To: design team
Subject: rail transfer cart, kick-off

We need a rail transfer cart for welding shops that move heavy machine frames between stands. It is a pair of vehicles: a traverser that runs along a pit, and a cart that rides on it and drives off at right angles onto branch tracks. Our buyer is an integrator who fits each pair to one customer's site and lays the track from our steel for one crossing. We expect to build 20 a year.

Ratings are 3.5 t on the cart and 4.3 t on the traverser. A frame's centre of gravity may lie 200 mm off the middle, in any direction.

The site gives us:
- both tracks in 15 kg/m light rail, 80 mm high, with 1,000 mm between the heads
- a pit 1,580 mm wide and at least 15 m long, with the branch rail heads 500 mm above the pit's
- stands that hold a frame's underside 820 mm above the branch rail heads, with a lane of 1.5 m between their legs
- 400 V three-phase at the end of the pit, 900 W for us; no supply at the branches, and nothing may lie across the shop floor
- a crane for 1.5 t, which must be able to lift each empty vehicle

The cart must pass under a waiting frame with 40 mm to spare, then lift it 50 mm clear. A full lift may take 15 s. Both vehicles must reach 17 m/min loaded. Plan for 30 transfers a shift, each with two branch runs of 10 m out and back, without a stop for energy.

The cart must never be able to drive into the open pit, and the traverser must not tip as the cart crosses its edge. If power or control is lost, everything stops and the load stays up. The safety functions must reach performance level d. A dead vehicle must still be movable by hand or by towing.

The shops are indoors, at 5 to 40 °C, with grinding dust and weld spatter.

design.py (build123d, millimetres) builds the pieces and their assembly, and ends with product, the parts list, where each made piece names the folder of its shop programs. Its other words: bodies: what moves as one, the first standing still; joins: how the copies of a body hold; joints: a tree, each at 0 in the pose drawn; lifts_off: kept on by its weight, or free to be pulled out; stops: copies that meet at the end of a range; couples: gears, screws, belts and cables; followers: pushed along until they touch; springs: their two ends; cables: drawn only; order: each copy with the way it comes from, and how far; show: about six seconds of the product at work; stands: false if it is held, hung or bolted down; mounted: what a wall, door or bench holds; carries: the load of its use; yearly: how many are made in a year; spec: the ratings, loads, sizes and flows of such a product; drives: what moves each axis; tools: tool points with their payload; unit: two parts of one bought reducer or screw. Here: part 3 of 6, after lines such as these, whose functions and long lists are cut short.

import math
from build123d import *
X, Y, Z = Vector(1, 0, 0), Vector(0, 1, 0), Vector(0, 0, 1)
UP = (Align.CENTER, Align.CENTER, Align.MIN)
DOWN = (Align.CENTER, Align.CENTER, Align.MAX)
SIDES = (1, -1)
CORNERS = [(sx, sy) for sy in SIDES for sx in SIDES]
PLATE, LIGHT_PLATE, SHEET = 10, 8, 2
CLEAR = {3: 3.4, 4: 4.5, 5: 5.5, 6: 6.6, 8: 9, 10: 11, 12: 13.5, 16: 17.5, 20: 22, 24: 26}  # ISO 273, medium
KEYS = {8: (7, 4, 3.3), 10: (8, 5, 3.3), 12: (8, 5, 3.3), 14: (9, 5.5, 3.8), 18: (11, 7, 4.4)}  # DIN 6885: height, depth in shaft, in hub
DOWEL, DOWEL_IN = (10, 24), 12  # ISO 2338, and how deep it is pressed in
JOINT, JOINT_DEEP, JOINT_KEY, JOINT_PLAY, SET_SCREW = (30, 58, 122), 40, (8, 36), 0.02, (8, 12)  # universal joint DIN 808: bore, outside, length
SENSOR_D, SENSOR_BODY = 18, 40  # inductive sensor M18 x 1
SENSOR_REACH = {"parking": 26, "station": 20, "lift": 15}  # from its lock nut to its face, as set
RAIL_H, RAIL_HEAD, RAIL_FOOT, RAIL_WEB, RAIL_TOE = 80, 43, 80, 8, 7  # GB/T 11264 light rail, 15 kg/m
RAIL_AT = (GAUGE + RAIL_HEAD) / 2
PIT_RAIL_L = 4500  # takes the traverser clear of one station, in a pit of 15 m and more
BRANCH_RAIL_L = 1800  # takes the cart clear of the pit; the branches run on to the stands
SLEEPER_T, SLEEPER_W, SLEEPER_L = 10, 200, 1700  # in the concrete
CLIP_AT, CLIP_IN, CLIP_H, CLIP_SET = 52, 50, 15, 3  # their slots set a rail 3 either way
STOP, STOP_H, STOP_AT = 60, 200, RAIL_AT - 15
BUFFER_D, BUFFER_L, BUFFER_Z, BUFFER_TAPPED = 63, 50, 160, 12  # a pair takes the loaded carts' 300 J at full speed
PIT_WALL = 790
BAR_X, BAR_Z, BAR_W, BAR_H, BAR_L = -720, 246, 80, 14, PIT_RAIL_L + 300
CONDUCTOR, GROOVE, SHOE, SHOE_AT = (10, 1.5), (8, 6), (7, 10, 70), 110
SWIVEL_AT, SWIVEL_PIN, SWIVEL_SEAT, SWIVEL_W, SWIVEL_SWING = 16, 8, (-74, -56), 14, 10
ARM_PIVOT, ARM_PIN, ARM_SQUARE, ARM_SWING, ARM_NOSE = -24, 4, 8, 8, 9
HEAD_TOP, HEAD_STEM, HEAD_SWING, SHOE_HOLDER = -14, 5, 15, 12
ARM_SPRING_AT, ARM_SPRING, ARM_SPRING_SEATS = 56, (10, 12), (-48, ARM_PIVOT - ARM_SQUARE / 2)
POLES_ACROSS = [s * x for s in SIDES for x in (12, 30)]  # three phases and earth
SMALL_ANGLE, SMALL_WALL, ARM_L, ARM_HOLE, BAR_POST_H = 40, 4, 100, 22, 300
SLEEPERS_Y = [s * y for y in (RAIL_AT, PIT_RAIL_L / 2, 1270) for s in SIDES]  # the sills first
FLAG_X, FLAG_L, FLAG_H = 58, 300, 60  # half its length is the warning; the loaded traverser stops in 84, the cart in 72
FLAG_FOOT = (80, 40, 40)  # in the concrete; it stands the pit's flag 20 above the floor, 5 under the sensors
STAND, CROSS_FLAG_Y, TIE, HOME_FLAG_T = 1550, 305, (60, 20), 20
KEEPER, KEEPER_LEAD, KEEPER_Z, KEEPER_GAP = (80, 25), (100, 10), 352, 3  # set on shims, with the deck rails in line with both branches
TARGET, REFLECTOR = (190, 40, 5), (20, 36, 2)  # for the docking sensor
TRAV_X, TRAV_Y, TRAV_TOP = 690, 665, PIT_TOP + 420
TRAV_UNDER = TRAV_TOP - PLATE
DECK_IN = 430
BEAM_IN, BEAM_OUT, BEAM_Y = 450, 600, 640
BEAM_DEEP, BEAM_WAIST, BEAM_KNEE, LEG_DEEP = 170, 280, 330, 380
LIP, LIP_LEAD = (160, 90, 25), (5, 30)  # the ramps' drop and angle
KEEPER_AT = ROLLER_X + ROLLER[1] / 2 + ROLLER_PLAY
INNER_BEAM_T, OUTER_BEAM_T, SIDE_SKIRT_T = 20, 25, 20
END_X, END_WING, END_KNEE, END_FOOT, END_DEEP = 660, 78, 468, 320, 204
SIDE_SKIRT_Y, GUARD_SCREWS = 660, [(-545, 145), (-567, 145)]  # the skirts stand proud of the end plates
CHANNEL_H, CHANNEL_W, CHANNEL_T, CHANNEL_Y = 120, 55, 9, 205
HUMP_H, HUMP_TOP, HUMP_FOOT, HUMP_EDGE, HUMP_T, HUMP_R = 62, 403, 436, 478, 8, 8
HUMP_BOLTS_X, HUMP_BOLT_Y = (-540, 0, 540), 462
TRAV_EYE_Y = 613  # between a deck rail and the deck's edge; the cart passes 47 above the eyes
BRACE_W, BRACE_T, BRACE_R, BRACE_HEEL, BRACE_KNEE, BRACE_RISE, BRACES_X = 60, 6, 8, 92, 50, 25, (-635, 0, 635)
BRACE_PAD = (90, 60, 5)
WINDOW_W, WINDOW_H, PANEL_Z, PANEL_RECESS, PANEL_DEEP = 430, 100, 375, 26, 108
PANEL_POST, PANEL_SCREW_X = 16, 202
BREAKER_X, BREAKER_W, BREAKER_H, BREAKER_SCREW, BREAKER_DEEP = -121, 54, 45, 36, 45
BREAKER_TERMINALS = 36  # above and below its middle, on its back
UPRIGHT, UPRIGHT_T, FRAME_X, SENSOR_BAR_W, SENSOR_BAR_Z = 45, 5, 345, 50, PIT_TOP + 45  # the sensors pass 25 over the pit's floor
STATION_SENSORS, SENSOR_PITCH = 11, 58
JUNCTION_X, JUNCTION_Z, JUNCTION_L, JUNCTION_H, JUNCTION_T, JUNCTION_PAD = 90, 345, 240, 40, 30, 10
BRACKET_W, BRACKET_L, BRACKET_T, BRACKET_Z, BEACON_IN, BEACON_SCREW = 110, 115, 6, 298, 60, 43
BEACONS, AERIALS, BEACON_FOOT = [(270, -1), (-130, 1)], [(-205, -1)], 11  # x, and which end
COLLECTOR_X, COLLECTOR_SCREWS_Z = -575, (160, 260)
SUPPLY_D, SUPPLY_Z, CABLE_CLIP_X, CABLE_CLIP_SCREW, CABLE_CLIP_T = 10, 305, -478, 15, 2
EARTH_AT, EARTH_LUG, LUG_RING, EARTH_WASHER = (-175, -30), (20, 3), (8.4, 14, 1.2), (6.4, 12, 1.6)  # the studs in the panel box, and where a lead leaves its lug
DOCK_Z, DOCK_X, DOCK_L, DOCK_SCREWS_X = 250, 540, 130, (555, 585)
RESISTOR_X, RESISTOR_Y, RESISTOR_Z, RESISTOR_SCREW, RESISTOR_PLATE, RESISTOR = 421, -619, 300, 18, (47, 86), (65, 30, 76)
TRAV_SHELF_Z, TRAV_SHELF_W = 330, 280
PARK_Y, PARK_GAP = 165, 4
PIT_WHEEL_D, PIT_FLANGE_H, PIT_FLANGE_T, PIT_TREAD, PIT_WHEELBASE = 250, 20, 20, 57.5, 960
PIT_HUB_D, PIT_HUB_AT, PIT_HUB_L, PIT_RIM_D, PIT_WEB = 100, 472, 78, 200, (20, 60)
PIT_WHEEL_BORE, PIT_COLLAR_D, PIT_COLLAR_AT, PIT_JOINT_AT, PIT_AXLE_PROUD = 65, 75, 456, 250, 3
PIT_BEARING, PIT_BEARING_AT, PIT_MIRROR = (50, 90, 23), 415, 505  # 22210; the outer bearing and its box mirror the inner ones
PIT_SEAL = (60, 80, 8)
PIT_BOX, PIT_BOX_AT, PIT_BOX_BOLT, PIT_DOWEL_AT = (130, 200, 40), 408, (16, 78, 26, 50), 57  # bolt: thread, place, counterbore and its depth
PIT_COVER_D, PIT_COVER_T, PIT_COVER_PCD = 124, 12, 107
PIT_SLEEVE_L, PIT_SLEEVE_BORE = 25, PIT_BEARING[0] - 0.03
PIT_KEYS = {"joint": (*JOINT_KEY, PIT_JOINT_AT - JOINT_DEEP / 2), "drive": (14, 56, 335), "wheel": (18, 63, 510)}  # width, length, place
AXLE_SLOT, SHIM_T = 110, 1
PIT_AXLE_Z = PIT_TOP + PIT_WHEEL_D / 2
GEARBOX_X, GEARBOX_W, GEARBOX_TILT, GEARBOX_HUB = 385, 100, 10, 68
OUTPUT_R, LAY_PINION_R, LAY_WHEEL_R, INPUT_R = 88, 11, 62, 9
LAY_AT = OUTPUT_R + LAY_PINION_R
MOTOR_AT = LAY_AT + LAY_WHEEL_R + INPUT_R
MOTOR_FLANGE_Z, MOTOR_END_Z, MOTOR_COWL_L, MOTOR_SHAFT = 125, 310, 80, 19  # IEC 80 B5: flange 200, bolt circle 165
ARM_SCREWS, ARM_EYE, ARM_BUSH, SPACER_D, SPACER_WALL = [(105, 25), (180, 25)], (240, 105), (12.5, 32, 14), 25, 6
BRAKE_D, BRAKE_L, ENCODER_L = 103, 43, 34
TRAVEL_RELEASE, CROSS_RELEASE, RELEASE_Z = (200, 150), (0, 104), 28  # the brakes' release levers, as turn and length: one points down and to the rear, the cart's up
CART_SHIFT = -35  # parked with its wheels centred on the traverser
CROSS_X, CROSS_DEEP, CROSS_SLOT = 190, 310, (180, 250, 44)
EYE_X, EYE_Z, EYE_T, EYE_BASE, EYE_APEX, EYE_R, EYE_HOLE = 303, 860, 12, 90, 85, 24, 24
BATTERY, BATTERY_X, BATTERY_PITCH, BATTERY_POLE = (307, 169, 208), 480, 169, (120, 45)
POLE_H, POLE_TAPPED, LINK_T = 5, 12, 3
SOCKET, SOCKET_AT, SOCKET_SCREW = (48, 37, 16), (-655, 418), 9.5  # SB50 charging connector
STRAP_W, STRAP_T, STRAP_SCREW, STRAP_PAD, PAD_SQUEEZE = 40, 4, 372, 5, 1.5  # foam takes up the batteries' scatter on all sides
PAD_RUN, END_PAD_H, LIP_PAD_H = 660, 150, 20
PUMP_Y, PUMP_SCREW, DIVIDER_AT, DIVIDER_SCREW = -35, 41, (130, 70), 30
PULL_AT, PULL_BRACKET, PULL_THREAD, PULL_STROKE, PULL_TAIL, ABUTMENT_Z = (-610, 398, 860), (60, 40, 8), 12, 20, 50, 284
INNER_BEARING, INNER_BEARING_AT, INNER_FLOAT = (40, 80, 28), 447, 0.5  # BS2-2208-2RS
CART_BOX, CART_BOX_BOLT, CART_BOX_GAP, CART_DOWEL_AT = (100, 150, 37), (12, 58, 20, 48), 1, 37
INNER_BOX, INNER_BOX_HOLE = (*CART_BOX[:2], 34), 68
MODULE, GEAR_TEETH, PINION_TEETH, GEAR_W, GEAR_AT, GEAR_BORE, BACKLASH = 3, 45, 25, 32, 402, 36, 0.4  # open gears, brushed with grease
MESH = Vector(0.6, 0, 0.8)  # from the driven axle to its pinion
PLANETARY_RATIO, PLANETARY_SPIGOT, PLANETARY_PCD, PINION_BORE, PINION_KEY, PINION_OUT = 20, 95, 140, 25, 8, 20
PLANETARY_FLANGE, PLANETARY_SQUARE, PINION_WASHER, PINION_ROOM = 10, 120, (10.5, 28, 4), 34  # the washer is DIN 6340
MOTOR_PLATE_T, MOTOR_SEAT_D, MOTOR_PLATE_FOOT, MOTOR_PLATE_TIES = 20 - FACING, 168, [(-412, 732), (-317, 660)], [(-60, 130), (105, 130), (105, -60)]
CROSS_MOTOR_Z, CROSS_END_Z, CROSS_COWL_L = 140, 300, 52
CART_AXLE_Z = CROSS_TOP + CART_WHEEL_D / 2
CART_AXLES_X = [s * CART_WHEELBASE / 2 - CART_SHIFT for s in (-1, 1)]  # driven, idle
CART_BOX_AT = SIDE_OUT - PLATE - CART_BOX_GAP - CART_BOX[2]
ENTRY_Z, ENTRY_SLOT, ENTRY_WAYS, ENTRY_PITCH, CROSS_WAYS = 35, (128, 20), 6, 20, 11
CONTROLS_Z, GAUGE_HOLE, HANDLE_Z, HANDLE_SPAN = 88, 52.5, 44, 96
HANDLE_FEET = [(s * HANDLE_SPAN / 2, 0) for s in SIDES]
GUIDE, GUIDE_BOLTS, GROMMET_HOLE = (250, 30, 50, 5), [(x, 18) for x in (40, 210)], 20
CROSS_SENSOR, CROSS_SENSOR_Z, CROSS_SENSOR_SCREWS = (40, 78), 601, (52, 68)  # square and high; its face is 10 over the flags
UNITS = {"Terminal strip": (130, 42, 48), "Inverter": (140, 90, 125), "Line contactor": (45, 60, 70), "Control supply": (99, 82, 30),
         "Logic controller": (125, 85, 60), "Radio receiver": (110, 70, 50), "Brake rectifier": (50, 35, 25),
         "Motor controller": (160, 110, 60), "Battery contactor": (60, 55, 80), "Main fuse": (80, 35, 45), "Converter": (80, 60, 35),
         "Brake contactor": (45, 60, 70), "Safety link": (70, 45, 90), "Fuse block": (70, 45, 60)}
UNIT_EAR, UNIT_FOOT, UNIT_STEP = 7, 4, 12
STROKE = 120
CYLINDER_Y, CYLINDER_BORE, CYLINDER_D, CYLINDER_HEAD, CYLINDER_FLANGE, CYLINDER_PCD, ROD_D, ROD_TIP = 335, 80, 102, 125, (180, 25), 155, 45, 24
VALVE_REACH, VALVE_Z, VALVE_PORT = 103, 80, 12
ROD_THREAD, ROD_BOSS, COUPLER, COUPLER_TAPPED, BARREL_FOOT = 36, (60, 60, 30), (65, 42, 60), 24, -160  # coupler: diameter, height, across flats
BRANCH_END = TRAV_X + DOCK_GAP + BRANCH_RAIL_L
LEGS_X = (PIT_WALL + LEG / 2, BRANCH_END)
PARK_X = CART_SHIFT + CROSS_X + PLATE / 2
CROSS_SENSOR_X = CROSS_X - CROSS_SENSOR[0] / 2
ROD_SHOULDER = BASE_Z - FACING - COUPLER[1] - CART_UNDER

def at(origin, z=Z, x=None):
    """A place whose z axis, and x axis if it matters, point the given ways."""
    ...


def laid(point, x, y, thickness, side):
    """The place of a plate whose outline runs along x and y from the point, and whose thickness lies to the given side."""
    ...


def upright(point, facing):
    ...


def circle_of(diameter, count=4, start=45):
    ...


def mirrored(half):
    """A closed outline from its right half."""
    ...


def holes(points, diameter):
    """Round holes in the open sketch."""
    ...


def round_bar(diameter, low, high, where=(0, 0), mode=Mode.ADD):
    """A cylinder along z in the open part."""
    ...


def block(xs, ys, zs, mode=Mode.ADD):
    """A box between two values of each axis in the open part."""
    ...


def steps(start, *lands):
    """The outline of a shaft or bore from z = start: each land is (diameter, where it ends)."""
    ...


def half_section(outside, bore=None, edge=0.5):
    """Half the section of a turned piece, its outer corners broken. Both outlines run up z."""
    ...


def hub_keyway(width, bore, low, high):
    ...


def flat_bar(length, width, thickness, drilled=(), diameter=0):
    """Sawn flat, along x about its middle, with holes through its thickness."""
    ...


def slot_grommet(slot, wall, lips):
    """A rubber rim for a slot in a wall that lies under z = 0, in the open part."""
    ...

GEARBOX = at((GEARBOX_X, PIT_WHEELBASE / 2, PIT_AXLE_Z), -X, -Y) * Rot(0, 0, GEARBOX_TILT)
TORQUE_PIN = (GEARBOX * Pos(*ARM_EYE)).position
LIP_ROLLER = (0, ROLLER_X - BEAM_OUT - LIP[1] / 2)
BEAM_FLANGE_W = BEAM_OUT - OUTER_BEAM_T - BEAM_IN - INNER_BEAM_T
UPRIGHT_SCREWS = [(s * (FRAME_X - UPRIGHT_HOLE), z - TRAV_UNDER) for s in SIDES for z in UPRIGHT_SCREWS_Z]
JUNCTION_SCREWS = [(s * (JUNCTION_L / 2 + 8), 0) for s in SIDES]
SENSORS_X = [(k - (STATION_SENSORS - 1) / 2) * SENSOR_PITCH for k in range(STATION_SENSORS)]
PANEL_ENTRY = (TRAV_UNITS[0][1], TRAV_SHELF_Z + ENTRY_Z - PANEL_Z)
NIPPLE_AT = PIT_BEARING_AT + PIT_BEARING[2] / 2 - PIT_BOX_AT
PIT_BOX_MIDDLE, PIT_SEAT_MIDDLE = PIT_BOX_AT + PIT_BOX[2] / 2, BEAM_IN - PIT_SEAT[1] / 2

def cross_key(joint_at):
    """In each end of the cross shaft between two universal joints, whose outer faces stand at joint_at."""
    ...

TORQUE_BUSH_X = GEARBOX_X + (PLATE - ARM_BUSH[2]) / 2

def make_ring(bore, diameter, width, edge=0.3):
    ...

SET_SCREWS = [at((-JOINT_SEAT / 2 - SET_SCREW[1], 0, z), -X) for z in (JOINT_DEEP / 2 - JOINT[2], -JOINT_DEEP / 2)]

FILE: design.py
# ================================================================ bought: gearmotors. Their teeth are drawn as pitch circles

def make_travel_gearbox():
    with BuildPart() as housing:
        for wall, low, high, mode in ((7, 0, GEARBOX_W, Mode.ADD), (0, 14, GEARBOX_W - 12, Mode.SUBTRACT)):
            with BuildSketch(Plane.XY.offset(low)) as outline:
                Polygon(*mirrored([(OUTPUT_R + 6, 0), (62, MOTOR_AT + 40)]), rotation=-90, align=None)
                Circle(OUTPUT_R + 6)
                fillet(outline.vertices().group_by(Axis.X)[-1], 40)
                if wall:
                    offset(amount=wall - 3)
            extrude(amount=high - low, mode=mode)
        for z in range(12, GEARBOX_W - 8, 15):
            with BuildSketch(Plane.XY.offset(z)):
                Circle(OUTPUT_R + 14)
                holes([(0, 0)], 2 * OUTPUT_R + 16)
                Rectangle(220, 220, align=(Align.MIN, Align.CENTER), mode=Mode.SUBTRACT)
            extrude(amount=4)  # cooling ribs
        round_bar(130, GEARBOX_W, MOTOR_FLANGE_Z, (MOTOR_AT, 0))
        round_bar(200, MOTOR_FLANGE_Z - 12, MOTOR_FLANGE_Z, (MOTOR_AT, 0))
        round_bar(GEARBOX_HUB + 0.1, 0, GEARBOX_W, mode=Mode.SUBTRACT)
        round_bar(20.1, 6, GEARBOX_W - 4, (LAY_AT, 0), Mode.SUBTRACT)
        round_bar(MOTOR_SHAFT + 0.1, GEARBOX_W - 12, MOTOR_FLANGE_Z, (MOTOR_AT, 0), Mode.SUBTRACT)
        for point in ARM_SCREWS:
            round_bar(10, 0, 12.5, point, Mode.SUBTRACT)
    return housing.part


def make_travel_output():
    outside = steps(-5, (GEARBOX_HUB, 14.2), (80, 18), (2 * OUTPUT_R, 48), (GEARBOX_HUB, 84), (80, GEARBOX_W - 12.2), (GEARBOX_HUB, GEARBOX_W + 5))
    with BuildPart() as wheel:
        revolve(half_section(outside, steps(-5, (PIT_BEARING[0] + 0.04, GEARBOX_W + 5))), Axis.Z)
        hub_keyway(PIT_KEYS["drive"][0], PIT_BEARING[0], -5, GEARBOX_W + 5)
    return wheel.part


def make_travel_layshaft():
    with BuildPart() as shaft:
        revolve(half_section(steps(6.2, (20, 16), (2 * LAY_PINION_R - 0.4, 55), (2 * LAY_WHEEL_R, 80), (20, GEARBOX_W - 4.2))), Axis.Z)
    return shaft.part


MOTOR_ROOM = (MOTOR_FLANGE_Z + 25, MOTOR_END_Z - 12)
CROSS_ROOM = (CROSS_MOTOR_Z + 12, CROSS_END_Z - 12)
TERMINAL_BOX = (98, 124, MOTOR_FLANGE_Z + 80)  # width, top, middle


def make_travel_motor():
    width, top, middle = TERMINAL_BOX
    with BuildPart() as frame:
        with BuildSketch(Plane.XY.offset(MOTOR_FLANGE_Z + 40)):
            Circle(68)
            with PolarLocations(71, 28):
                Rectangle(14, 3)
        extrude(amount=MOTOR_END_Z - MOTOR_FLANGE_Z - 40)
        round_bar(136, MOTOR_FLANGE_Z, MOTOR_FLANGE_Z + 40)
        round_bar(200, MOTOR_FLANGE_Z, MOTOR_FLANGE_Z + 11)
        with BuildSketch(Plane.XY.offset(MOTOR_FLANGE_Z + 11)), PolarLocations(165 / 2, 4, 45):
            RegularPolygon(8, 6, major_radius=False)
        extrude(amount=6.4)  # the flange's bolts
        block((-width / 2, width / 2), (50, top), (middle - width / 2, middle + width / 2))
        round_bar(122, *MOTOR_ROOM, mode=Mode.SUBTRACT)
        round_bar(MOTOR_SHAFT + 0.1, MOTOR_FLANGE_Z, MOTOR_END_Z, mode=Mode.SUBTRACT)
    return frame.part


def make_stator(diameter, bore, room):
    low, high = room
    with BuildPart() as stator:
        outside = steps(low + 4, (diameter - 14, low + 24), (diameter, high - 24), (diameter - 14, high - 4))
        revolve(half_section(outside, steps(low + 4, (bore + 6, low + 24), (bore, high - 24), (bore + 6, high - 4)), 2), Axis.Z)
    return stator.part


def rotor_lands(core, room, end):
    low, high = room
    return [(MOTOR_SHAFT, low + 0.2), (30, low + 24), (core, high - 24), (30, high - 0.2), (MOTOR_SHAFT, end - 0.5), (14, end + BRAKE_L + 4)]


def make_travel_rotor():
    fan = MOTOR_END_Z + BRAKE_L + 6
    with BuildPart() as rotor:
        lands = [(2 * INPUT_R - 0.4, 82), *rotor_lands(74.4, MOTOR_ROOM, MOTOR_END_Z), (32, fan + 22), (10, MOTOR_END_Z + MOTOR_COWL_L + 20)]
        revolve(half_section(steps(55, *lands)), Axis.Z)
        with BuildSketch(Plane.XY.offset(fan)), PolarLocations(40, 7):
            Rectangle(52, 3)
        extrude(amount=22)
    return rotor.part


def release_axis(release):
    return Rot(0, 0, release[0]) * at((0, 0, RELEASE_Z), X)


def make_brake_magnet(release, knob):
    """With the lever that frees the brake by hand, so that a dead cart can be moved; its yoke isn't drawn."""
    with BuildPart() as magnet:
        revolve(half_section(steps(13.5, (BRAKE_D, BRAKE_L)), steps(13.5, (31, BRAKE_L)), 1), Axis.Z)
        for point in circle_of(90, 3, 90):
            round_bar(9, 0, 14, point)
        with Locations(release_axis(release) * Pos(0, 0, BRAKE_D / 2 - 3)):
            Cylinder(4, release[1] - BRAKE_D / 2, align=UP)
        with Locations(release_axis(release) * Pos(0, 0, release[1])):
            Cylinder(*knob)
    return magnet.part


def make_brake_plate():
    """The pressure plate, drawn pulled clear of the disc."""
    with BuildPart() as plate:
        with BuildSketch(Plane.XY.offset(7.5)):
            Circle(BRAKE_D / 2)
            holes([(0, 0)], 31)
            holes(circle_of(90, 3, 90), 9.4)
        extrude(amount=6)
    return plate.part


def make_brake_disc():
    with BuildPart() as disc:
        revolve(half_section(steps(0.2, (79, 7.2), (30, 20)), steps(0.2, (14, 20))), Axis.Z)
    return disc.part


def make_cowl(diameter, length, release, vented):
    with BuildPart() as cowl:
        revolve(half_section(steps(0, (diameter, length)), steps(0, (diameter - 4, length - 2), (12, length)), 1), Axis.Z)
        if vented:
            with BuildSketch(Plane.XY.offset(length)), PolarLocations(50, 18):
                SlotOverall(30, 7)
            extrude(amount=-2, mode=Mode.SUBTRACT)
        with BuildSketch(Plane(release_axis(release))):
            SlotOverall(30, 10, rotation=90)
        extrude(amount=diameter, mode=Mode.SUBTRACT)
    return cowl.part


def make_encoder():
    with BuildPart() as encoder:
        revolve(half_section(steps(0, (58, ENCODER_L)), edge=2), Axis.Z)
        round_bar(10.2, 0, 22, mode=Mode.SUBTRACT)
    return encoder.part


def make_cross_gearbox():
    """A flat of its square flange faces the axle."""
    nose, square = -MOTOR_PLATE_T + 2, PLANETARY_SQUARE
    with BuildPart() as housing:
        revolve(half_section(steps(nose, (PLANETARY_SPIGOT - 0.03, 0), (PLANETARY_PCD + 24, PLANETARY_FLANGE), (105, CROSS_MOTOR_Z)),
                             steps(nose, (35.1, 40), (90, CROSS_MOTOR_Z - 18), (MOTOR_SHAFT + 0.1, CROSS_MOTOR_Z)), 1), Axis.Z)
        Box(square, square, 2 * CROSS_MOTOR_Z, mode=Mode.INTERSECT)
        for point in circle_of(PLANETARY_PCD):
            round_bar(CLEAR[10], 0, PLANETARY_FLANGE, point, Mode.SUBTRACT)
    return housing.part


PINION_END = -PINION_OUT - GEAR_W


def make_cross_carrier():
    """The output shaft with its key, and both rows of planets on their carriers."""
    with BuildPart() as carrier:
        revolve(half_section(steps(PINION_END + 1, (PINION_BORE - 0.02, -PINION_OUT), (35, 40.2), (86, 52), (20, 80), (86, 90))), Axis.Z)
        for point in circle_of(56, 3):
            round_bar(33, 52, 78, point)
        for point in circle_of(54, 3):
            round_bar(35.4, 90, CROSS_MOTOR_Z - 18.2, point)
        block((0, PINION_BORE / 2 + 3), (-4, 4), (PINION_END + 2, -PINION_OUT - 2))
        round_bar(10, PINION_END + 1, PINION_END + 23, mode=Mode.SUBTRACT)
    return carrier.part


CROSS_PLUG = Rot(0, 0, 45) * Pos(85, 0, CROSS_MOTOR_Z + 100)  # its top, on a corner of the frame


def make_cross_motor():
    with BuildPart() as frame:
        with BuildSketch(Plane.XY.offset(CROSS_MOTOR_Z)) as outline:
            Rectangle(110, 110)
            chamfer(outline.vertices(), 18)
        extrude(amount=CROSS_END_Z - CROSS_MOTOR_Z)
        with Locations(CROSS_PLUG):
            Box(30, 40, 64, align=(Align.MAX, Align.CENTER, Align.CENTER))
        block((50, CROSS_RELEASE[1] + 8), (-10, 10), (ABUTMENT_Z, ABUTMENT_Z + 6))  # the Bowden cable's sheath bears on it
        round_bar(3, ABUTMENT_Z, ABUTMENT_Z + 6, (CROSS_RELEASE[1], 0), Mode.SUBTRACT)
        round_bar(100, *CROSS_ROOM, mode=Mode.SUBTRACT)
        round_bar(MOTOR_SHAFT + 0.1, CROSS_MOTOR_Z, CROSS_END_Z, mode=Mode.SUBTRACT)
    return frame.part

def make_cross_rotor():
    with BuildPart() as rotor:
        revolve(half_section(steps(92, (18, CROSS_MOTOR_Z - 17), *rotor_lands(61, CROSS_ROOM, CROSS_END_Z), (10, CROSS_END_Z + CROSS_COWL_L + 20))), Axis.Z)
    return rotor.part


# ================================================================ bought: hydraulics

def make_cylinder_barrel():
    """Stands on its flange; the counterbalance valve sits on its head, toward +x, with the ports of both sides of the piston."""
    top, floor = ROD_SHOULDER - 8, BARREL_FOOT + 20
    with BuildPart() as barrel:
        outside = steps(BARREL_FOOT, (CYLINDER_D, 0), CYLINDER_FLANGE, (CYLINDER_HEAD, top))
        revolve(half_section(outside, edge=2), Axis.Z)
        block((50, VALVE_REACH), (-24, 24), (VALVE_Z - 25, VALVE_Z + 25))
        round_bar(CYLINDER_BORE, floor, floor + STROKE + 55, mode=Mode.SUBTRACT)
        round_bar(ROD_D + 0.1, 0, top, mode=Mode.SUBTRACT)
        for point in circle_of(CYLINDER_PCD):
            round_bar(CLEAR[12], 0, CYLINDER_FLANGE[1], point, Mode.SUBTRACT)
    return barrel.part


def make_cylinder_rod():
    piston = BARREL_FOOT + 22
    with BuildPart() as rod:
        lands = [(CYLINDER_BORE - 0.1, piston + 46), (ROD_D, ROD_SHOULDER), (ROD_TIP, ROD_SHOULDER + COUPLER_TAPPED - 2)]
        revolve(half_section(steps(piston, *lands), edge=1), Axis.Z)
    return rod.part


def make_rod_coupler():
    """Its stud floats 1.5 aside and leans 5 degrees, so that the rod takes no side load; the ball inside isn't drawn."""
    diameter, height, flats = COUPLER
    with BuildPart() as coupler:
        revolve(half_section(steps(0, (diameter, height), (ROD_TIP, height + ROD_THREAD)), edge=1), Axis.Z)
        for s in SIDES:
            block((-diameter, diameter), (s * flats / 2, s * diameter), (0, height), Mode.SUBTRACT)
        round_bar(ROD_TIP, 0, COUPLER_TAPPED, mode=Mode.SUBTRACT)
    return coupler.part


PACK_AXIS, PACK_TOP, PACK_MOTOR_END, DIVIDER_H = 85, 150, 175, 160
PACK_TERMINAL, ROD_SIDE_PORTS = (25, 12), [(-81, s * 18, 95) for s in SIDES]


def make_power_pack():
    with BuildPart() as pack:
        block((-65, 65), (-35, 35), (0, PACK_TOP))  # pump and manifold
        with Locations(at((0, -35, PACK_AXIS), -Y)):
            Cylinder(75, 158, align=UP)  # tank
        fillet(pack.edges().group_by(Axis.Y)[0], 15)
        with Locations(at((0, 35, PACK_AXIS), Y)):
            Cylinder(57, PACK_MOTOR_END - 35, align=UP)  # motor
        with Locations(*[at((s * PACK_TERMINAL[0], PACK_MOTOR_END, PACK_AXIS), Y) for s in SIDES]):
            Cylinder(6, PACK_TERMINAL[1], align=UP)  # its terminals
        round_bar(36, PACK_AXIS, PACK_TOP + 32, (0, -140))  # filler and breather
        block((-50, -12), (-18, 18), (PACK_TOP, PACK_TOP + 58))  # the directional valve's coils
        round_bar(22, PACK_TOP, PACK_TOP + 16, (30, 0))  # to the pistons, G3/8
        with Locations(*[at(port, X) for port in ROD_SIDE_PORTS]):
            Cylinder(11, 16, align=UP)  # to the rods' sides and the counterbalance valves' pilots, G3/8
        for s in SIDES:
            round_bar(8, 0, 16, (s * PUMP_SCREW, 0), Mode.SUBTRACT)
    return pack.part


def make_flow_divider():
    with BuildPart() as divider:
        block((-35, 35), (-50, 50), (0, DIVIDER_H - 16))
        fillet(divider.edges().filter_by(Axis.Z), 8)
        for y in (-32, 0, 32):
            round_bar(22, DIVIDER_H - 16, DIVIDER_H, (0, y))  # G3/8: in, and two out
        for s in SIDES:
            round_bar(8, 0, 16, (0, s * DIVIDER_SCREW), Mode.SUBTRACT)
    return divider.part


# ================================================================ bought: electrics

def make_unit(name):
    """A cabinet unit on its foot, with a row of terminals on a step along -y and vents on top."""
    length, width, height = UNITS[name]
    with BuildPart() as unit:
        block((-length / 2 - 2 * UNIT_EAR, length / 2 + 2 * UNIT_EAR), (-width / 2, width / 2), (0, UNIT_FOOT))
        Box(length, width, height, align=UP)
        block((-length / 2, length / 2), (-width / 2, 14 - width / 2), (height - UNIT_STEP, height), Mode.SUBTRACT)
        with Locations((0, 7 - width / 2, height - UNIT_STEP)), GridLocations(12, 1, int(length // 12) - 1, 1):
            Box(7, 7, 2, mode=Mode.SUBTRACT)
        with Locations((0, 9, height)), GridLocations(12, 1, int(length // 12) - 1, 1):
            Box(3, width - 26, 6, mode=Mode.SUBTRACT)
        for s in SIDES:
            round_bar(CLEAR[4], 0, UNIT_FOOT, (s * (length / 2 + UNIT_EAR), 0), Mode.SUBTRACT)
    return unit.part


def make_cable_entry():
    """A push-in rubber strip that grips six cables; the wall lies under z = 0."""
    with BuildPart() as entry:
        slot_grommet(ENTRY_SLOT, SHEET, (6, 3))
        with GridLocations(ENTRY_PITCH, 1, ENTRY_WAYS, 1):
            Cylinder(5.5, 20, mode=Mode.SUBTRACT)
    return entry.part


def make_cable_grip():
    """A push-in rubber strip in a cross plate, which grips each cable that passes."""
    with BuildPart() as grip:
        slot_grommet(CROSS_SLOT[1:], PLATE, (6, 3))
        with GridLocations(ENTRY_PITCH, 1, CROSS_WAYS, 1):
            Cylinder(5.5, 4 * PLATE, mode=Mode.SUBTRACT)
    return grip.part


def make_cable_clip():
    """Grips the supply cable along x."""
    middle = SUPPLY_D / 2 + CABLE_CLIP_T
    with BuildPart() as clip:
        block((-7.5, 7.5), (-CABLE_CLIP_SCREW - 8, 0), (0, CABLE_CLIP_T))
        with Locations(at((0, 0, middle), X)):
            Cylinder(middle, 15)
            Cylinder(SUPPLY_D / 2, 15, mode=Mode.SUBTRACT)
        round_bar(CLEAR[6], 0, CABLE_CLIP_T, (0, -CABLE_CLIP_SCREW), Mode.SUBTRACT)
    return clip.part


def make_earth_stud():
    with BuildPart() as stud:
        revolve(half_section(steps(0, (7.5, 1), (6, 12)), edge=0.3), Axis.Z)
    return stud.part


def make_earth_lug():
    """Lies on the bare sheet round its stud's flange, with its barrel toward +x."""
    (reach, height), (hole, diameter, thickness) = EARTH_LUG, LUG_RING
    with BuildPart() as lug:
        round_bar(diameter, 0, thickness)
        block((0, reach), (-2, 2), (0, thickness))
        with Locations(at((reach, 0, height), -X)):
            Cylinder(2.2, 9, align=UP)
        round_bar(hole, 0, thickness, mode=Mode.SUBTRACT)
    return lug.part


def make_grommet():
    with BuildPart() as grommet:
        outside = steps(-2, (GROMMET_HOLE + 4, 0), (GROMMET_HOLE, SHEET), (GROMMET_HOLE + 6, SHEET + 2))
        revolve(half_section(outside, steps(-2, (10, SHEET + 2))), Axis.Z)
    return grommet.part


def make_sensor(use):
    with BuildPart() as sensor:
        revolve(half_section(steps(-SENSOR_REACH[use], (SENSOR_D, SENSOR_BODY - 10), (10, SENSOR_BODY))), Axis.Z)
        with BuildSketch():
            RegularPolygon(12, 6, major_radius=False)
        extrude(amount=4)
    return sensor.part


def make_cross_sensor():
    """Looks down from z = 0; its back lies on x = 0."""
    square, height = CROSS_SENSOR
    with BuildPart() as sensor:
        block((-square, 0), (-square / 2, square / 2), (0, height))
        chamfer(sensor.edges().filter_by(Axis.Z), 2)
        with Locations(*[at((-square, 0, z), -X) for z in CROSS_SENSOR_SCREWS]):
            CounterBoreHole(CLEAR[5] / 2, 5, 8)
    return sensor.part


def make_operator(head, grip=False):
    """The front of a 22 mm panel device: bezel, and the head's (diameter, height) lands."""
    with BuildPart() as front:
        revolve(half_section(steps(-14, (22, 0), (29, 6), *head), edge=1.5), Axis.Z)
        if grip:
            block((-3.5, 3.5), (-13, 13), (head[-1][1], head[-1][1] + 12))
    return front.part


def make_operator_back(width, height, depth):
    """The fixing ring with its contacts or lamp, screwed on behind a panel that lies under z = 0."""
    with BuildPart() as back:
        round_bar(29, -16, -SHEET)
        block((-width / 2, width / 2), (-height / 2, height / 2), (-depth, -16))
        round_bar(22, -15, -SHEET, mode=Mode.SUBTRACT)
    return back.part


def make_battery_gauge():
    with BuildPart() as gauge:
        revolve(half_section(steps(-45, (52, 0), (56, 5)), edge=1), Axis.Z)
        block((-17, 17), (-4, 10), (4, 5), Mode.SUBTRACT)  # its display
    return gauge.part


def make_handle():
    with BuildPart() as handle:
        with BuildLine(Plane.XZ) as bow:
            FilletPolyline(*mirrored([(HANDLE_SPAN / 2, 0), (HANDLE_SPAN / 2, 30)]), radius=12)
        with BuildSketch(), Locations((HANDLE_SPAN / 2, 0)):
            Circle(4)
        sweep(path=bow.line)
        for point in HANDLE_FEET:
            round_bar(4, 0, 10, point, Mode.SUBTRACT)
    return handle.part


def make_breaker():
    with BuildPart() as breaker:
        block((-BREAKER_W / 2, BREAKER_W / 2), (-40, 40), (-BREAKER_DEEP, 0))
        block((-BREAKER_W / 2, BREAKER_W / 2), (-BREAKER_H / 2, BREAKER_H / 2), (0, 14))
        with Locations((0, -4, 14)), GridLocations(BREAKER_W / 3, 1, 3, 1):
            Box(10, 8, 9, align=UP)
        block((-BREAKER_SCREW - 6, BREAKER_SCREW + 6), (-8, 8), (-12, 0))
        for s in SIDES:
            round_bar(4, -10, 0, (s * BREAKER_SCREW, 0), Mode.SUBTRACT)
        with Locations((0, 0, -BREAKER_DEEP)), GridLocations(BREAKER_W / 3, 2 * BREAKER_TERMINALS, 3, 2):
            Box(8, 6, 1, mode=Mode.SUBTRACT)  # push-in terminals
    return breaker.part


def make_hanging_unit(body, length, tip):
    """A beacon or an aerial on its round foot."""
    with BuildPart() as unit:
        round_bar(2 * BEACON_SCREW + 14, 0, BEACON_FOOT)
        round_bar(body, 0, length)
        fillet(unit.edges().group_by(Axis.Z)[-1], tip)
        for s in SIDES:
            round_bar(CLEAR[4], 0, BEACON_FOOT, (s * BEACON_SCREW, 0), Mode.SUBTRACT)
    return unit.part


def make_junction_box():
    with BuildPart() as box:
        Box(JUNCTION_L + 32, JUNCTION_H, 4, align=UP)
        Box(JUNCTION_L, JUNCTION_H, JUNCTION_T, align=UP)
        for point in JUNCTION_SCREWS:
            round_bar(CLEAR[5], 0, 4, point, Mode.SUBTRACT)
        with Locations(*[at((x * 20 / SENSOR_PITCH, -JUNCTION_H / 2, 18), -Y) for x in SENSORS_X]):
            Cylinder(6, 10, align=UP)  # M12 sockets
    return box.part


def make_resistor():
    """Lies behind its bracket, on z = 0."""
    length, depth, height = RESISTOR
    with BuildPart() as resistor:
        block((25 - length, 25), (-height / 2, height / 2), (-depth, 0))
        with Locations((25 - length, 0, 0)), GridLocations(1, 10, 1, 7):
            Box(40, 5, depth, align=DOWN, mode=Mode.SUBTRACT)
        for s in SIDES:
            round_bar(6, -12, 0, (0, s * RESISTOR_SCREW), Mode.SUBTRACT)
    return resistor.part


def make_dock_sensor():
    """Its two beams stand 16 apart: both meet the 20 wide reflector only within 2 of the station."""
    with BuildPart() as sensor:
        block((0, DOCK_L), (-13, 13), (0, 22))
        fillet(sensor.edges().filter_by(Axis.X).group_by(Axis.Z)[-1], 6)
        with Locations(*[(x - DOCK_X, 0, 22) for x in DOCK_SCREWS_X]):
            CounterBoreHole(CLEAR[6] / 2, 5.5, 9)
        with Locations(*[at((DOCK_L, 0, 11 + s * 8), X) for s in SIDES]):
            Hole(2, depth=1)
    return sensor.part


def make_reflector():
    return flat_bar(*REFLECTOR)


def make_conductor():
    """A copper strip; it ends short of the bar's dead end."""
    with BuildPart(mode=Mode.PRIVATE) as strip:
        Box(CONDUCTOR[0], BAR_L - 10, CONDUCTOR[1], align=(Align.CENTER, Align.MAX, Align.MIN))
    return strip.part


def make_conductor_bar():
    with BuildPart() as bar:
        with BuildSketch(Plane.XZ):
            Rectangle(BAR_W, BAR_H, align=(Align.CENTER, Align.MIN))
            with Locations(*[(x, 0) for x in POLES_ACROSS]):
                Rectangle(*GROOVE, align=(Align.CENTER, Align.MIN), mode=Mode.SUBTRACT)
        extrude(amount=BAR_L / 2, both=True)
        with Locations(*[(x, BAR_L / 2, GROOVE[1]) for x in POLES_ACROSS]):
            add(make_conductor(), mode=Mode.SUBTRACT)
        for y in SLEEPERS_Y:
            round_bar(6, BAR_H - 9, BAR_H, (0, y), Mode.SUBTRACT)
    return bar.part


def make_mains_inlet():
    """The conductor bar's end feed: it clamps on the bar's end, and has a gland for the site's cable."""
    with BuildPart() as inlet:
        block((-BAR_W / 2 - 4, BAR_W / 2 + 4), (-20, 50), (-20, BAR_H + 10))
        fillet(inlet.edges().filter_by(Axis.Y), 4)
        block((-BAR_W / 2, BAR_W / 2), (-20, 0), (0, BAR_H), Mode.SUBTRACT)
        round_bar(24, -40, -20, (0, 25))
    return inlet.part


COLLECTOR_REACH = BAR_X - COLLECTOR_X
POLES_REACH = [COLLECTOR_REACH + x for x in POLES_ACROSS]


def make_collector():
    """The foot lies on the guard, and reaches out under the conductor bar."""
    low, high = (z - BAR_Z for z in COLLECTOR_SCREWS_Z)
    with BuildPart() as collector:
        block((-25, 25), (low - 20, high + 20), (0, 8))
        block((min(POLES_REACH) - SWIVEL_PIN - 2, 12), SWIVEL_SEAT, (0, 2 * SWIVEL_AT))
        with Locations(*[at((x, SWIVEL_SEAT[1], SWIVEL_AT), Y) for x in POLES_REACH]):
            Hole(SWIVEL_PIN / 2 + 0.05)
        for z in (low, high):
            round_bar(CLEAR[6], 0, 8, (0, z), Mode.SUBTRACT)
    return collector.part


def arm_fork(along, low, high):
    """Two cheeks and a pin about one end of a collector arm, in the open part."""
    for s in SIDES:
        block((s * (ARM_SQUARE / 2 + 0.1), s * SWIVEL_W / 2), (low, high), (along - 7, along + 7))
    with Locations(at((0, ARM_PIVOT, along), X)):
        Cylinder(ARM_PIN / 2, SWIVEL_W)


def headed_stem(diameter, along, root, end):
    """An upright pivot whose head keeps it in its bore, in the open part."""
    with Locations(at((0, root, along), Y * math.copysign(1, end - root))):
        Cylinder(diameter / 2, abs(end - root), align=UP)
    with Locations(at((0, end, along), Y * math.copysign(1, end - root))):
        Cylinder(0.75 * diameter, 2, align=UP)


def make_collector_swivel():
    """Lets its arm follow a groove as the traverser floats on its flanges."""
    (low, high), seat = SWIVEL_SEAT, ARM_SPRING_SEATS[0]
    with BuildPart() as swivel:
        block((-SWIVEL_W / 2, SWIVEL_W / 2), (high, seat), (SWIVEL_AT - 10, ARM_SPRING_AT + 8))
        arm_fork(SWIVEL_AT, seat, ARM_PIVOT + 6)
        headed_stem(SWIVEL_PIN, SWIVEL_AT, high, low - 0.1)
        with Locations(at((0, seat, ARM_SPRING_AT), Y)):
            Cylinder(ARM_SPRING[0] / 2 - 0.5, 4, align=UP)
    return swivel.part


def make_collector_arm():
    """Its back and its nose stop the head."""
    seat, pivots = ARM_SPRING_SEATS[1], [(ARM_PIVOT, z) for z in (SWIVEL_AT, SHOE_AT)]
    with BuildPart() as arm:
        with BuildSketch(Plane.YZ):
            with Locations((ARM_PIVOT, (SWIVEL_AT + SHOE_AT + ARM_NOSE) / 2)):
                SlotCenterToCenter(SHOE_AT + ARM_NOSE - SWIVEL_AT, ARM_SQUARE, rotation=90)
            holes(pivots, ARM_PIN + 0.1)
        extrude(amount=ARM_SQUARE / 2, both=True)
        with Locations(at((0, seat, ARM_SPRING_AT), -Y)):
            Cylinder(SWIVEL_W / 2, 3, align=DOWN)
            Cylinder(ARM_SPRING[0] / 2 - 0.5, 4, align=UP)
    return arm.part


def make_collector_spring():
    """Five working coils of 1 mm wire, 36 long when free: its 24 N press the shoe on the copper with 10 N."""
    return make_ring(*ARM_SPRING, ARM_SPRING_SEATS[1] - ARM_SPRING_SEATS[0], 0)


def make_collector_head():
    """Rocks on the arm's tip, so that the shoe lies flat on the copper."""
    with BuildPart() as head:
        block((-SWIVEL_W / 2, SWIVEL_W / 2), (HEAD_TOP - 4, HEAD_TOP), (SHOE_AT - 7, SHOE_AT + 7))
        arm_fork(SHOE_AT, ARM_PIVOT - 6, HEAD_TOP - 4)
        headed_stem(HEAD_STEM, SHOE_AT, HEAD_TOP, HEAD_TOP + 6)
    return head.part


def make_collector_shoe():
    """The blade in its insulating holder, which turns on the head's stem, so that the blade stays in line with its groove."""
    width, height, length = SHOE
    run, root = (SHOE_AT - length / 2, SHOE_AT + length / 2), GROOVE[1] - height
    with BuildPart() as shoe:
        block((-width / 2, width / 2), (root, GROOVE[1]), run)
        chamfer(shoe.edges().filter_by(Axis.X).group_by(Axis.Y)[-1], 2)
        block((-SHOE_HOLDER / 2, SHOE_HOLDER / 2), (HEAD_TOP, root), run)
        with Locations(at((0, HEAD_TOP, SHOE_AT), Y)):
            Cylinder(HEAD_STEM / 2 + 0.05, 6, align=UP, mode=Mode.SUBTRACT)
        with Locations(at((0, HEAD_TOP + 7, SHOE_AT), Y)):
            Cylinder(0.75 * HEAD_STEM + 0.1, 2.2, mode=Mode.SUBTRACT)
    return shoe.part


POLE_TOP, LINK_HOLES = BATTERY[2] + POLE_H, [(0, s * (BATTERY_PITCH / 2 + BATTERY_POLE[1])) for s in SIDES]


def make_battery():
    with BuildPart() as battery:
        Box(*BATTERY, align=UP)
        chamfer(battery.edges(), 5)
        for s in SIDES:
            round_bar(18, BATTERY[2], POLE_TOP, (s * BATTERY_POLE[0], BATTERY_POLE[1]))
            round_bar(8, POLE_TOP - POLE_TAPPED, POLE_TOP, (s * BATTERY_POLE[0], BATTERY_POLE[1]), Mode.SUBTRACT)
    return battery.part


def make_fused_link():
    """Joins the two middle batteries, so that its fuse guards the whole string and its leads."""
    with BuildPart() as link:
        with BuildSketch():
            SlotOverall(2 * LINK_HOLES[0][1] + 18, 18, rotation=90)
            holes(LINK_HOLES, CLEAR[8])
        extrude(amount=LINK_T)
        block((-12, 12), (-25, 25), (-4, 5))
    return link.part


def make_charging_socket():
    """Its mouth faces -x."""
    length, width, height = SOCKET
    with BuildPart() as socket:
        Box(*SOCKET, align=UP)
        block((-length / 2, -7), (2 - width / 2, width / 2 - 2), (height / 2, height - 2), Mode.SUBTRACT)
        for s in SIDES:
            round_bar(3.6, 0, height, (0, s * SOCKET_SCREW), Mode.SUBTRACT)
    return socket.part


def make_strap_pad():
    return flat_bar(STRAP_W, PAD_RUN, STRAP_PAD)


def make_end_pad():
    return flat_bar(STRAP_W, END_PAD_H, STRAP_PAD)


def make_lip_pad():
    return flat_bar(PAD_RUN, LIP_PAD_H, STRAP_PAD)


def make_handset():
    with BuildPart() as handset:
        with BuildSketch(Plane.XZ):
            Polygon(*mirrored([(36, 8), (44, 0), (74, 0), (74, 38), (66, 46), (46, 46), (42, 42)]), align=None)
        extrude(amount=25, both=True)
        chamfer(handset.edges().filter_by(Axis.Z), 5)
        with Locations((0, 0, 42)), GridLocations(19, 20, 4, 2):
            Cylinder(7, 3, align=UP)
        with Locations(at((74, 0, 22), X)):
            Cylinder(12, 8, align=UP)  # its stop button
    return handset.part


def make_lid_lock():
    with BuildPart() as lock:
        revolve(half_section(steps(-8, (5, 0), (24, 3)), edge=0.6), Axis.Z)
        round_bar(14, 1, 3, mode=Mode.SUBTRACT)
        block((-1.5, 1.5), (-5, 5), (1, 3))
    return lock.part


# ================================================================ where every copy stands

FLIP = Rot(180, 0, 0)


def spread(frames, points, z=0, turn=Location()):
    """Places at the given points of each frame."""
    return [frame * Pos(*point[:2], z) * turn for frame in frames for point in points]


def shifted(frames, z, turn=Location()):
    return spread(frames, [(0, 0)], z, turn)


def keyed(frames, key, diameter):
    return [frame * at((diameter / 2 - KEYS[key[0]][1], 0, key[2]), X, Z) for frame in frames]


def on_box(frames, box, box_at, height, across=0):
    """On top of each bearing box."""
    return [frame * at((box[0] / 2 + height, 0, box_at + box[2] / 2 + across), X, Y) for frame in frames]


def box_bolts(frames, box, box_at, bolt):
    return [frame * at((bolt[3] - box[0] / 2, s * bolt[1], box_at + box[2] / 2), -X) for frame in frames for s in SIDES]


def on_cart_boxes(height):
    """On top of the inner and the outer box of each cart wheel."""
    return [place for end in CART_ENDS for box in CART_BOXES for place in on_box([end], *box, height)]


def joint_keys(frames, keys, joint_at):
    """Of each universal joint, the axle's key and the cross shaft's."""
    return [place for frame in frames for key in (keys["joint"], cross_key(joint_at)) for place in keyed([frame], key, JOINT[0])]


def set_screws(frames, joint_at):
    return [joint * screw for joint in shifted(frames, joint_at) for screw in SET_SCREWS]


BRANCH_LEGS = [at((sx * x, sy * RAIL_AT, SLEEPER_T), Z, sx * X) for x in LEGS_X for sx, sy in CORNERS]
LEG_CAPS = shifted(BRANCH_LEGS, TRAV_UNDER - SLEEPER_T)
SILLS, SLEEPERS = [Pos(0, y, 0) for y in SLEEPERS_Y[:2]], [at((0, y, 0), Z, X * math.copysign(1, y)) for y in SLEEPERS_Y[2:]]
CLIPS_Y = SLEEPERS_Y[:2] + [y - math.copysign(CLIP_IN, y) for y in SLEEPERS_Y[2:]]
PIT_CLIPS = [at((s * RAIL_AT + side * CLIP_AT, y, SLEEPER_T), Z, -side * X) for y in CLIPS_Y for s in SIDES for side in SIDES]
CLIPS = PIT_CLIPS + [cap * at((-CLIP_IN - 10, side * CLIP_AT, PLATE), Z, -side * Y) for cap in LEG_CAPS for side in SIDES]
RAIL_ENDS = [at((sx * STOP_AT, sy * PIT_RAIL_L / 2, SLEEPER_T), sy * Y, Z) for sx, sy in CORNERS]
RAIL_ENDS += [at((sx * BRANCH_END, sy * STOP_AT, TRAV_TOP), sx * X, Z) for sx, sy in CORNERS]
GUARD_FACE = -BEAM_Y - PLATE
DOCK_Y = GUARD_FACE - 11
HOME_X = CART_SHIFT + CROSS_SENSOR_X
STANDS_X = [HOME_X + s * STAND for s in SIDES]
SENSOR_BAR_Y = BEAM_Y + PLATE + SENSOR_BAR_W / 2

TRACK = {
    "Sill": SILLS,
    "Sleeper": SLEEPERS,
    "Branch leg": BRANCH_LEGS,
    "Leg cap": LEG_CAPS,
    "Stop post": spread(RAIL_ENDS, [(STOP_H / 2, 0)]),
    "Conductor post": [at((-PIT_WALL, y - ARM_HOLE, SLEEPER_T), -X, Z) for y in SLEEPERS_Y[2:]],
    "Conductor arm": [Pos(-PIT_WALL, y - ARM_HOLE, BAR_Z + BAR_H) for y in SLEEPERS_Y],
    "Keeper": [at((sx * KEEPER_AT, sy * RAIL_AT, KEEPER_Z), Z, -sx * Y) for sx, sy in CORNERS],
    "Branch tie": [at((x, 0, TRAV_TOP), Z, Y) for x in STANDS_X],
    "Flag foot": [at((FLAG_X - SMALL_ANGLE / 2, RAIL_AT, SLEEPER_T), Z, Y)],
    "Station flag": [at((FLAG_X - SMALL_ANGLE / 2, SENSOR_BAR_Y - FLAG_L / 2, SLEEPER_T + FLAG_FOOT[2] + FLAG_H), -Z, Y),
                     *[at((x - FLAG_L / 2, CROSS_FLAG_Y + SMALL_ANGLE / 2, TRAV_TOP + TIE[1] + FLAG_H), -Z, X) for x in STANDS_X]],
    "Docking target": [upright((PIT_WALL, DOCK_Y + TARGET[0] / 2 - REFLECTOR[0], DOCK_Z), -X)],
    "Reflector": [upright((PIT_WALL - TARGET[2], DOCK_Y, DOCK_Z), -X)],
    "Pit rail": [at((s * RAIL_AT, 0, SLEEPER_T), Z, Y) for s in SIDES],
    "Branch rail": [Pos(sx * (BRANCH_END - BRANCH_RAIL_L / 2), sy * RAIL_AT, TRAV_TOP) for sx, sy in CORNERS],
    "Rail clip": CLIPS,
    "Clip screw": shifted(CLIPS, CLIP_H),
    "Buffer": spread(RAIL_ENDS, [(BUFFER_Z, 0)], 0, FLIP),
    "Buffer screw": spread(RAIL_ENDS, [(BUFFER_Z, 0)], STOP),
    "Conductor bar": [Pos(BAR_X, 0, BAR_Z)],
    "Conductor": [Pos(BAR_X + x, BAR_L / 2, BAR_Z + GROOVE[1]) for x in POLES_ACROSS],
    "Mains inlet": [Pos(BAR_X, BAR_L / 2, BAR_Z)],
    "Conductor screw": [Pos(BAR_X, y, BAR_Z + BAR_H + SMALL_WALL) for y in SLEEPERS_Y],
}

PIT_ENDS = [at((0, sy * PIT_WHEELBASE / 2, PIT_AXLE_Z), sx * X, Z) for sx, sy in CORNERS]  # the driven ones first
PIT_SUPPORTS = [end * turn for end in PIT_ENDS for turn in (Location(), Pos(0, 0, 2 * PIT_MIRROR) * FLIP)]  # inner, outer
PIT_DRIVEN = PIT_ENDS[:2]
PIT_CLOSED = [support for k, support in enumerate(PIT_SUPPORTS) if k % 2 or k // 2 >= len(PIT_DRIVEN)]  # no axle leaves their covers
GUARDS = [laid((sx * BEAM_IN, sy * BEAM_Y, TRAV_UNDER), sx * X, Z, PLATE, sy * Y) for sx, sy in CORNERS]
PANEL_BOX = upright((0, PANEL_DEEP - BEAM_Y, PANEL_Z), -Y)
PANEL_FACE = PANEL_BOX * Pos(0, 0, PANEL_DEEP - PANEL_RECESS)
PANEL_SCREWS = [(s * PANEL_SCREW_X, 0) for s in SIDES]
BRACKETS = [at((x, end * BEAM_Y, BRACKET_Z), Z, -end * X) for x, end in BEACONS + AERIALS]
HANGING = spread(BRACKETS, [(0, BEACON_IN)], 0, FLIP)
TRAV_CABINET_FRAME = Pos(0, 0, TRAV_SHELF_Z)
JUNCTION = upright((JUNCTION_X, BEAM_Y - JUNCTION_PAD, JUNCTION_Z), -Y)
RESISTOR_FACE = upright((RESISTOR_X, RESISTOR_Y, RESISTOR_Z), -Y)
TRAVEL_MOTOR = GEARBOX * Pos(MOTOR_AT, 0, 0)
LIPS = [at((sx * (BEAM_OUT + LIP[1] / 2), sy * RAIL_AT, KEEPER_Z - KEEPER_GAP - LIP[2]), Z, -sx * Y) for sx, sy in CORNERS]
ROLLERS = spread(LIPS, [LIP_ROLLER], LIP[2])
BRACES = [at((x, s * RAIL_AT, TRAV_TOP), Z, s * Y) for s in SIDES for x in BRACES_X]
REAR_FACE = BEAM_Y + PLATE

TRAVERSER_FRAME = {
    "Rail deck": [at((0, s * DECK_IN, TRAV_UNDER), Z, s * X) for s in SIDES],
    "Drive beam": [upright((BEAM_IN, 0, TRAV_UNDER), X)],
    "Inner beam": [upright((-BEAM_IN, 0, TRAV_UNDER), -X)],
    "Outer beam": [upright((s * (BEAM_OUT - OUTER_BEAM_T), 0, TRAV_UNDER), s * X) for s in SIDES],
    "Beam flange": [at((s * (BEAM_IN + INNER_BEAM_T + BEAM_FLANGE_W / 2), 0, TRAV_UNDER - BEAM_DEEP), Z, Y) for s in SIDES],
    "Cross channel": [upright((0, s * y, TRAV_UNDER - CHANNEL_H / 2), -s * Y) for y in (RAIL_AT + CHANNEL_T / 2, CHANNEL_Y) for s in SIDES],
    "Side skirt": [upright((s * END_X, 0, TRAV_UNDER), s * X) for s in SIDES],
    "Front plate": [laid((0, -BEAM_Y, TRAV_UNDER), X, Z, PLATE, -Y)],
    "Rear plate": [laid((0, BEAM_Y, TRAV_UNDER), X, Z, PLATE, Y)],
    "Wheel guard": GUARDS[:1],
    "Tapped guard": GUARDS[1:2],
    "Sensor guard": GUARDS[2:3],
    "Collector guard": GUARDS[3:],
    "Pit bearing seat": on_box(PIT_SUPPORTS, PIT_BOX, PIT_BOX_AT, SHIM_T, PIT_SEAT_MIDDLE - PIT_BOX_MIDDLE),
    "Keeper lip": LIPS,
    "Traverser shelf": [Pos(0, 0, TRAV_SHELF_Z - LIGHT_PLATE)],
    "Deck rail": [Pos(0, s * RAIL_AT, TRAV_TOP) for s in SIDES],
    "Brace pad": spread(BRACES, [((RAIL_FOOT + BRACE_PAD[1]) / 2, 0)], 0, Rot(0, 0, 90)),
    "Rail brace": shifted(BRACES, BRACE_PAD[2]),
    "Traverser eye": [laid((sx * (BEAM_IN + (INNER_BEAM_T - EYE_T) / 2), sy * TRAV_EYE_Y, TRAV_TOP), Z, Y, EYE_T, sx * X) for sx, sy in CORNERS],
    "Panel box": [PANEL_BOX],
    "Panel post": spread([PANEL_FACE], PANEL_SCREWS, -SHEET),
    "Sensor upright": [at((FRAME_X, REAR_FACE, TRAV_UNDER), Y, -Z)],
    "Left upright": [at((-FRAME_X, REAR_FACE, SENSOR_BAR_Z), Y, Z)],
    "Sensor bar": [Pos(0, SENSOR_BAR_Y, SENSOR_BAR_Z - PLATE)],
    "Beacon bracket": BRACKETS,
    "Resistor bracket": [upright((BEAM_IN, RESISTOR_Y, RESISTOR_Z), -Y)],
    "Junction pad": shifted([JUNCTION], -JUNCTION_PAD),
}

PIT_WHEELSETS = {
    "Pit drive axle": PIT_DRIVEN,
    "Pit idle axle": PIT_ENDS[2:],
    "Pit wheel": shifted(PIT_ENDS, PIT_HUB_AT),
    "Pit wheel key": keyed(PIT_ENDS, PIT_KEYS["wheel"], PIT_WHEEL_BORE),
    "Pit bearing inner ring": shifted(PIT_SUPPORTS, PIT_BEARING_AT),
    "Pit cross shaft": PIT_ENDS[:1],
    "Pit joint": shifted(PIT_DRIVEN, PIT_JOINT_AT),
    "Pit joint key": joint_keys(PIT_DRIVEN, PIT_KEYS, PIT_JOINT_AT),
    "Pit joint screw, thread lock": set_screws(PIT_DRIVEN, PIT_JOINT_AT),
    "Pit drive key": keyed(PIT_ENDS[:1], PIT_KEYS["drive"], PIT_BEARING[0]),
    "Spacer sleeve": shifted(PIT_DRIVEN, PIT_BEARING_AT - PIT_SLEEVE_L),
    "Clamp collar": shifted(PIT_ENDS[:1], GEARBOX_X - GEARBOX_W - 23),
    "Travel output wheel": [at(GEARBOX.position, -X, Z)],
    "Travel layshaft": [GEARBOX * Pos(LAY_AT, 0, 0)],
    "Travel rotor": [TRAVEL_MOTOR],
    "Travel brake disc": shifted([TRAVEL_MOTOR], MOTOR_END_Z),
}

COLLECTOR = upright((COLLECTOR_X, GUARD_FACE, BAR_Z), -Y)
CABLE_CLIP = upright((CABLE_CLIP_X, GUARD_FACE, SUPPLY_Z), -Y)
TRAILING_ARMS = spread([COLLECTOR], [(x, 0) for x in POLES_REACH])

COLLECTOR_PARTS = {
    "Collector swivel": TRAILING_ARMS,
    "Collector spring": [arm * at((0, ARM_SPRING_SEATS[0], ARM_SPRING_AT), Y) for arm in TRAILING_ARMS],
    "Collector arm": TRAILING_ARMS,
    "Collector head": TRAILING_ARMS,
    "Collector shoe": TRAILING_ARMS,
}

TRAVERSER_FITTINGS = {
    "Pit bearing box": shifted(PIT_SUPPORTS, PIT_BOX_AT),
    "Pit bearing outer ring": shifted(PIT_SUPPORTS, PIT_BEARING_AT),
    "Pit box seal": shifted(PIT_SUPPORTS, PIT_BOX_AT + PIT_BOX[2] - PIT_SEAL[2]),  # its lip faces the wheel and lets spent grease out
    "Pit bearing cover": shifted(PIT_SUPPORTS, PIT_BOX_AT - PIT_COVER_T),
    "Pit cover seal": shifted(PIT_DRIVEN, PIT_BOX_AT - PIT_COVER_T),
    "Pit cover cap": shifted(PIT_CLOSED, PIT_BOX_AT - PIT_COVER_T + PIT_SEAL[2], FLIP),
    "Pit cover screw": spread(PIT_SUPPORTS, circle_of(PIT_COVER_PCD), PIT_BOX_AT - PIT_COVER_T, FLIP),
    "Grease nipple": [support * at((-PIT_BOX[0] / 2, 0, PIT_BOX_AT + NIPPLE_AT), -X) for support in PIT_SUPPORTS],
    "Pit dowel": spread(on_box(PIT_SUPPORTS, PIT_BOX, PIT_BOX_AT, -DOWEL_IN), [(PIT_DOWEL_AT, 0)]),
    "Pit shim": on_box(PIT_SUPPORTS, PIT_BOX, PIT_BOX_AT, 0),
    "Pit box bolt": box_bolts(PIT_SUPPORTS, PIT_BOX, PIT_BOX_AT, PIT_BOX_BOLT),
    "Travel gearbox": [GEARBOX],
    "Travel motor frame": [TRAVEL_MOTOR],
    "Travel stator": [TRAVEL_MOTOR],
    "Travel brake plate": shifted([TRAVEL_MOTOR], MOTOR_END_Z),
    "Travel brake magnet": shifted([TRAVEL_MOTOR], MOTOR_END_Z),
    "Travel fan cowl": shifted([TRAVEL_MOTOR], MOTOR_END_Z),
    "Travel encoder": shifted([TRAVEL_MOTOR], MOTOR_END_Z + MOTOR_COWL_L),
    "Torque arm": shifted([GEARBOX], -PLATE),
    "Torque arm screw": spread([GEARBOX], ARM_SCREWS, -PLATE, FLIP),
    "Torque bush": [at((TORQUE_BUSH_X, TORQUE_PIN.Y, TORQUE_PIN.Z), X)],
    "Torque spacer": [at((TORQUE_BUSH_X + ARM_BUSH[2], TORQUE_PIN.Y, TORQUE_PIN.Z), X)],
    "Torque bolt": [at((TORQUE_BUSH_X, TORQUE_PIN.Y, TORQUE_PIN.Z), -X)],
    "Roller stud": ROLLERS,
    "Roller nut, thread lock": shifted(ROLLERS, -LIP[2], FLIP),
    "Upright screw": [at((x, REAR_FACE + UPRIGHT_T, TRAV_UNDER + z), Y) for x, z in UPRIGHT_SCREWS],
    "Guard screw": [at((x, REAR_FACE, z), Y) for x, z in GUARD_SCREWS],
    "Deck hump": [Pos(0, 0, TRAV_TOP + HUMP_H)],
    "Home flag": [Pos(HOME_X, CROSS_FLAG_Y, TRAV_TOP + HUMP_H)],
    "Hump screw, thread lock": [Pos(x, s * HUMP_BOLT_Y, TRAV_TOP + HUMP_T) for x in HUMP_BOLTS_X for s in SIDES],
    "Parking sensor": [at((PARK_X, PARK_Y, TRAV_TOP + HUMP_H - HUMP_T), -Z)],
    "Station sensor": [Pos(x, SENSOR_BAR_Y, SENSOR_BAR_Z) for x in SENSORS_X],
    "Junction box": [JUNCTION],
    "Junction screw": spread([JUNCTION], JUNCTION_SCREWS, 4),
    "Beacon": HANGING[:2],
    "Aerial": HANGING[2:],
    "Beacon screw": spread(HANGING, [(s * BEACON_SCREW, 0) for s in SIDES], BEACON_FOOT),
    "Braking resistor": [RESISTOR_FACE],
    "Resistor screw": spread([RESISTOR_FACE], [(0, s * RESISTOR_SCREW) for s in SIDES], BRACKET_T),
    "Docking sensor": [upright((DOCK_X, GUARD_FACE, DOCK_Z), -Y)],
    "Docking sensor screw": [upright((x, GUARD_FACE - 13, DOCK_Z), -Y) for x in DOCK_SCREWS_X],
    "Collector": [COLLECTOR],
    "Collector screw": [upright((COLLECTOR_X, GUARD_FACE - 8, z), -Y) for z in COLLECTOR_SCREWS_Z],
    "Cable clip": [CABLE_CLIP],
    "Cable clip screw": spread([CABLE_CLIP], [(0, -CABLE_CLIP_SCREW)], CABLE_CLIP_T),
    "Panel entry": spread([PANEL_BOX], [PANEL_ENTRY], 0, FLIP),
    "Control panel": shifted([PANEL_FACE], -SHEET),
    "Panel screw": spread([PANEL_FACE], PANEL_SCREWS),
    "Breaker": spread([PANEL_FACE], [(BREAKER_X, 0)], -SHEET),
    "Breaker screw": spread([PANEL_FACE], [(BREAKER_X + s * BREAKER_SCREW, 0) for s in SIDES]),
}

CART = Pos(CART_SHIFT, 0, 0)
CART_ENDS = [at((x, 0, CART_AXLE_Z), s * Y, Z) for x in CART_AXLES_X for s in (-1, 1)]  # the driven ones first
CART_DRIVEN = [at(end.position, s * Y, MESH) for end, s in zip(CART_ENDS, (-1, 1))]
CART_SHAFTS = CART_DRIVEN + CART_ENDS[2:]
CART_BOXES = [(INNER_BOX, INNER_BEARING_AT), (CART_BOX, CART_BOX_AT)]
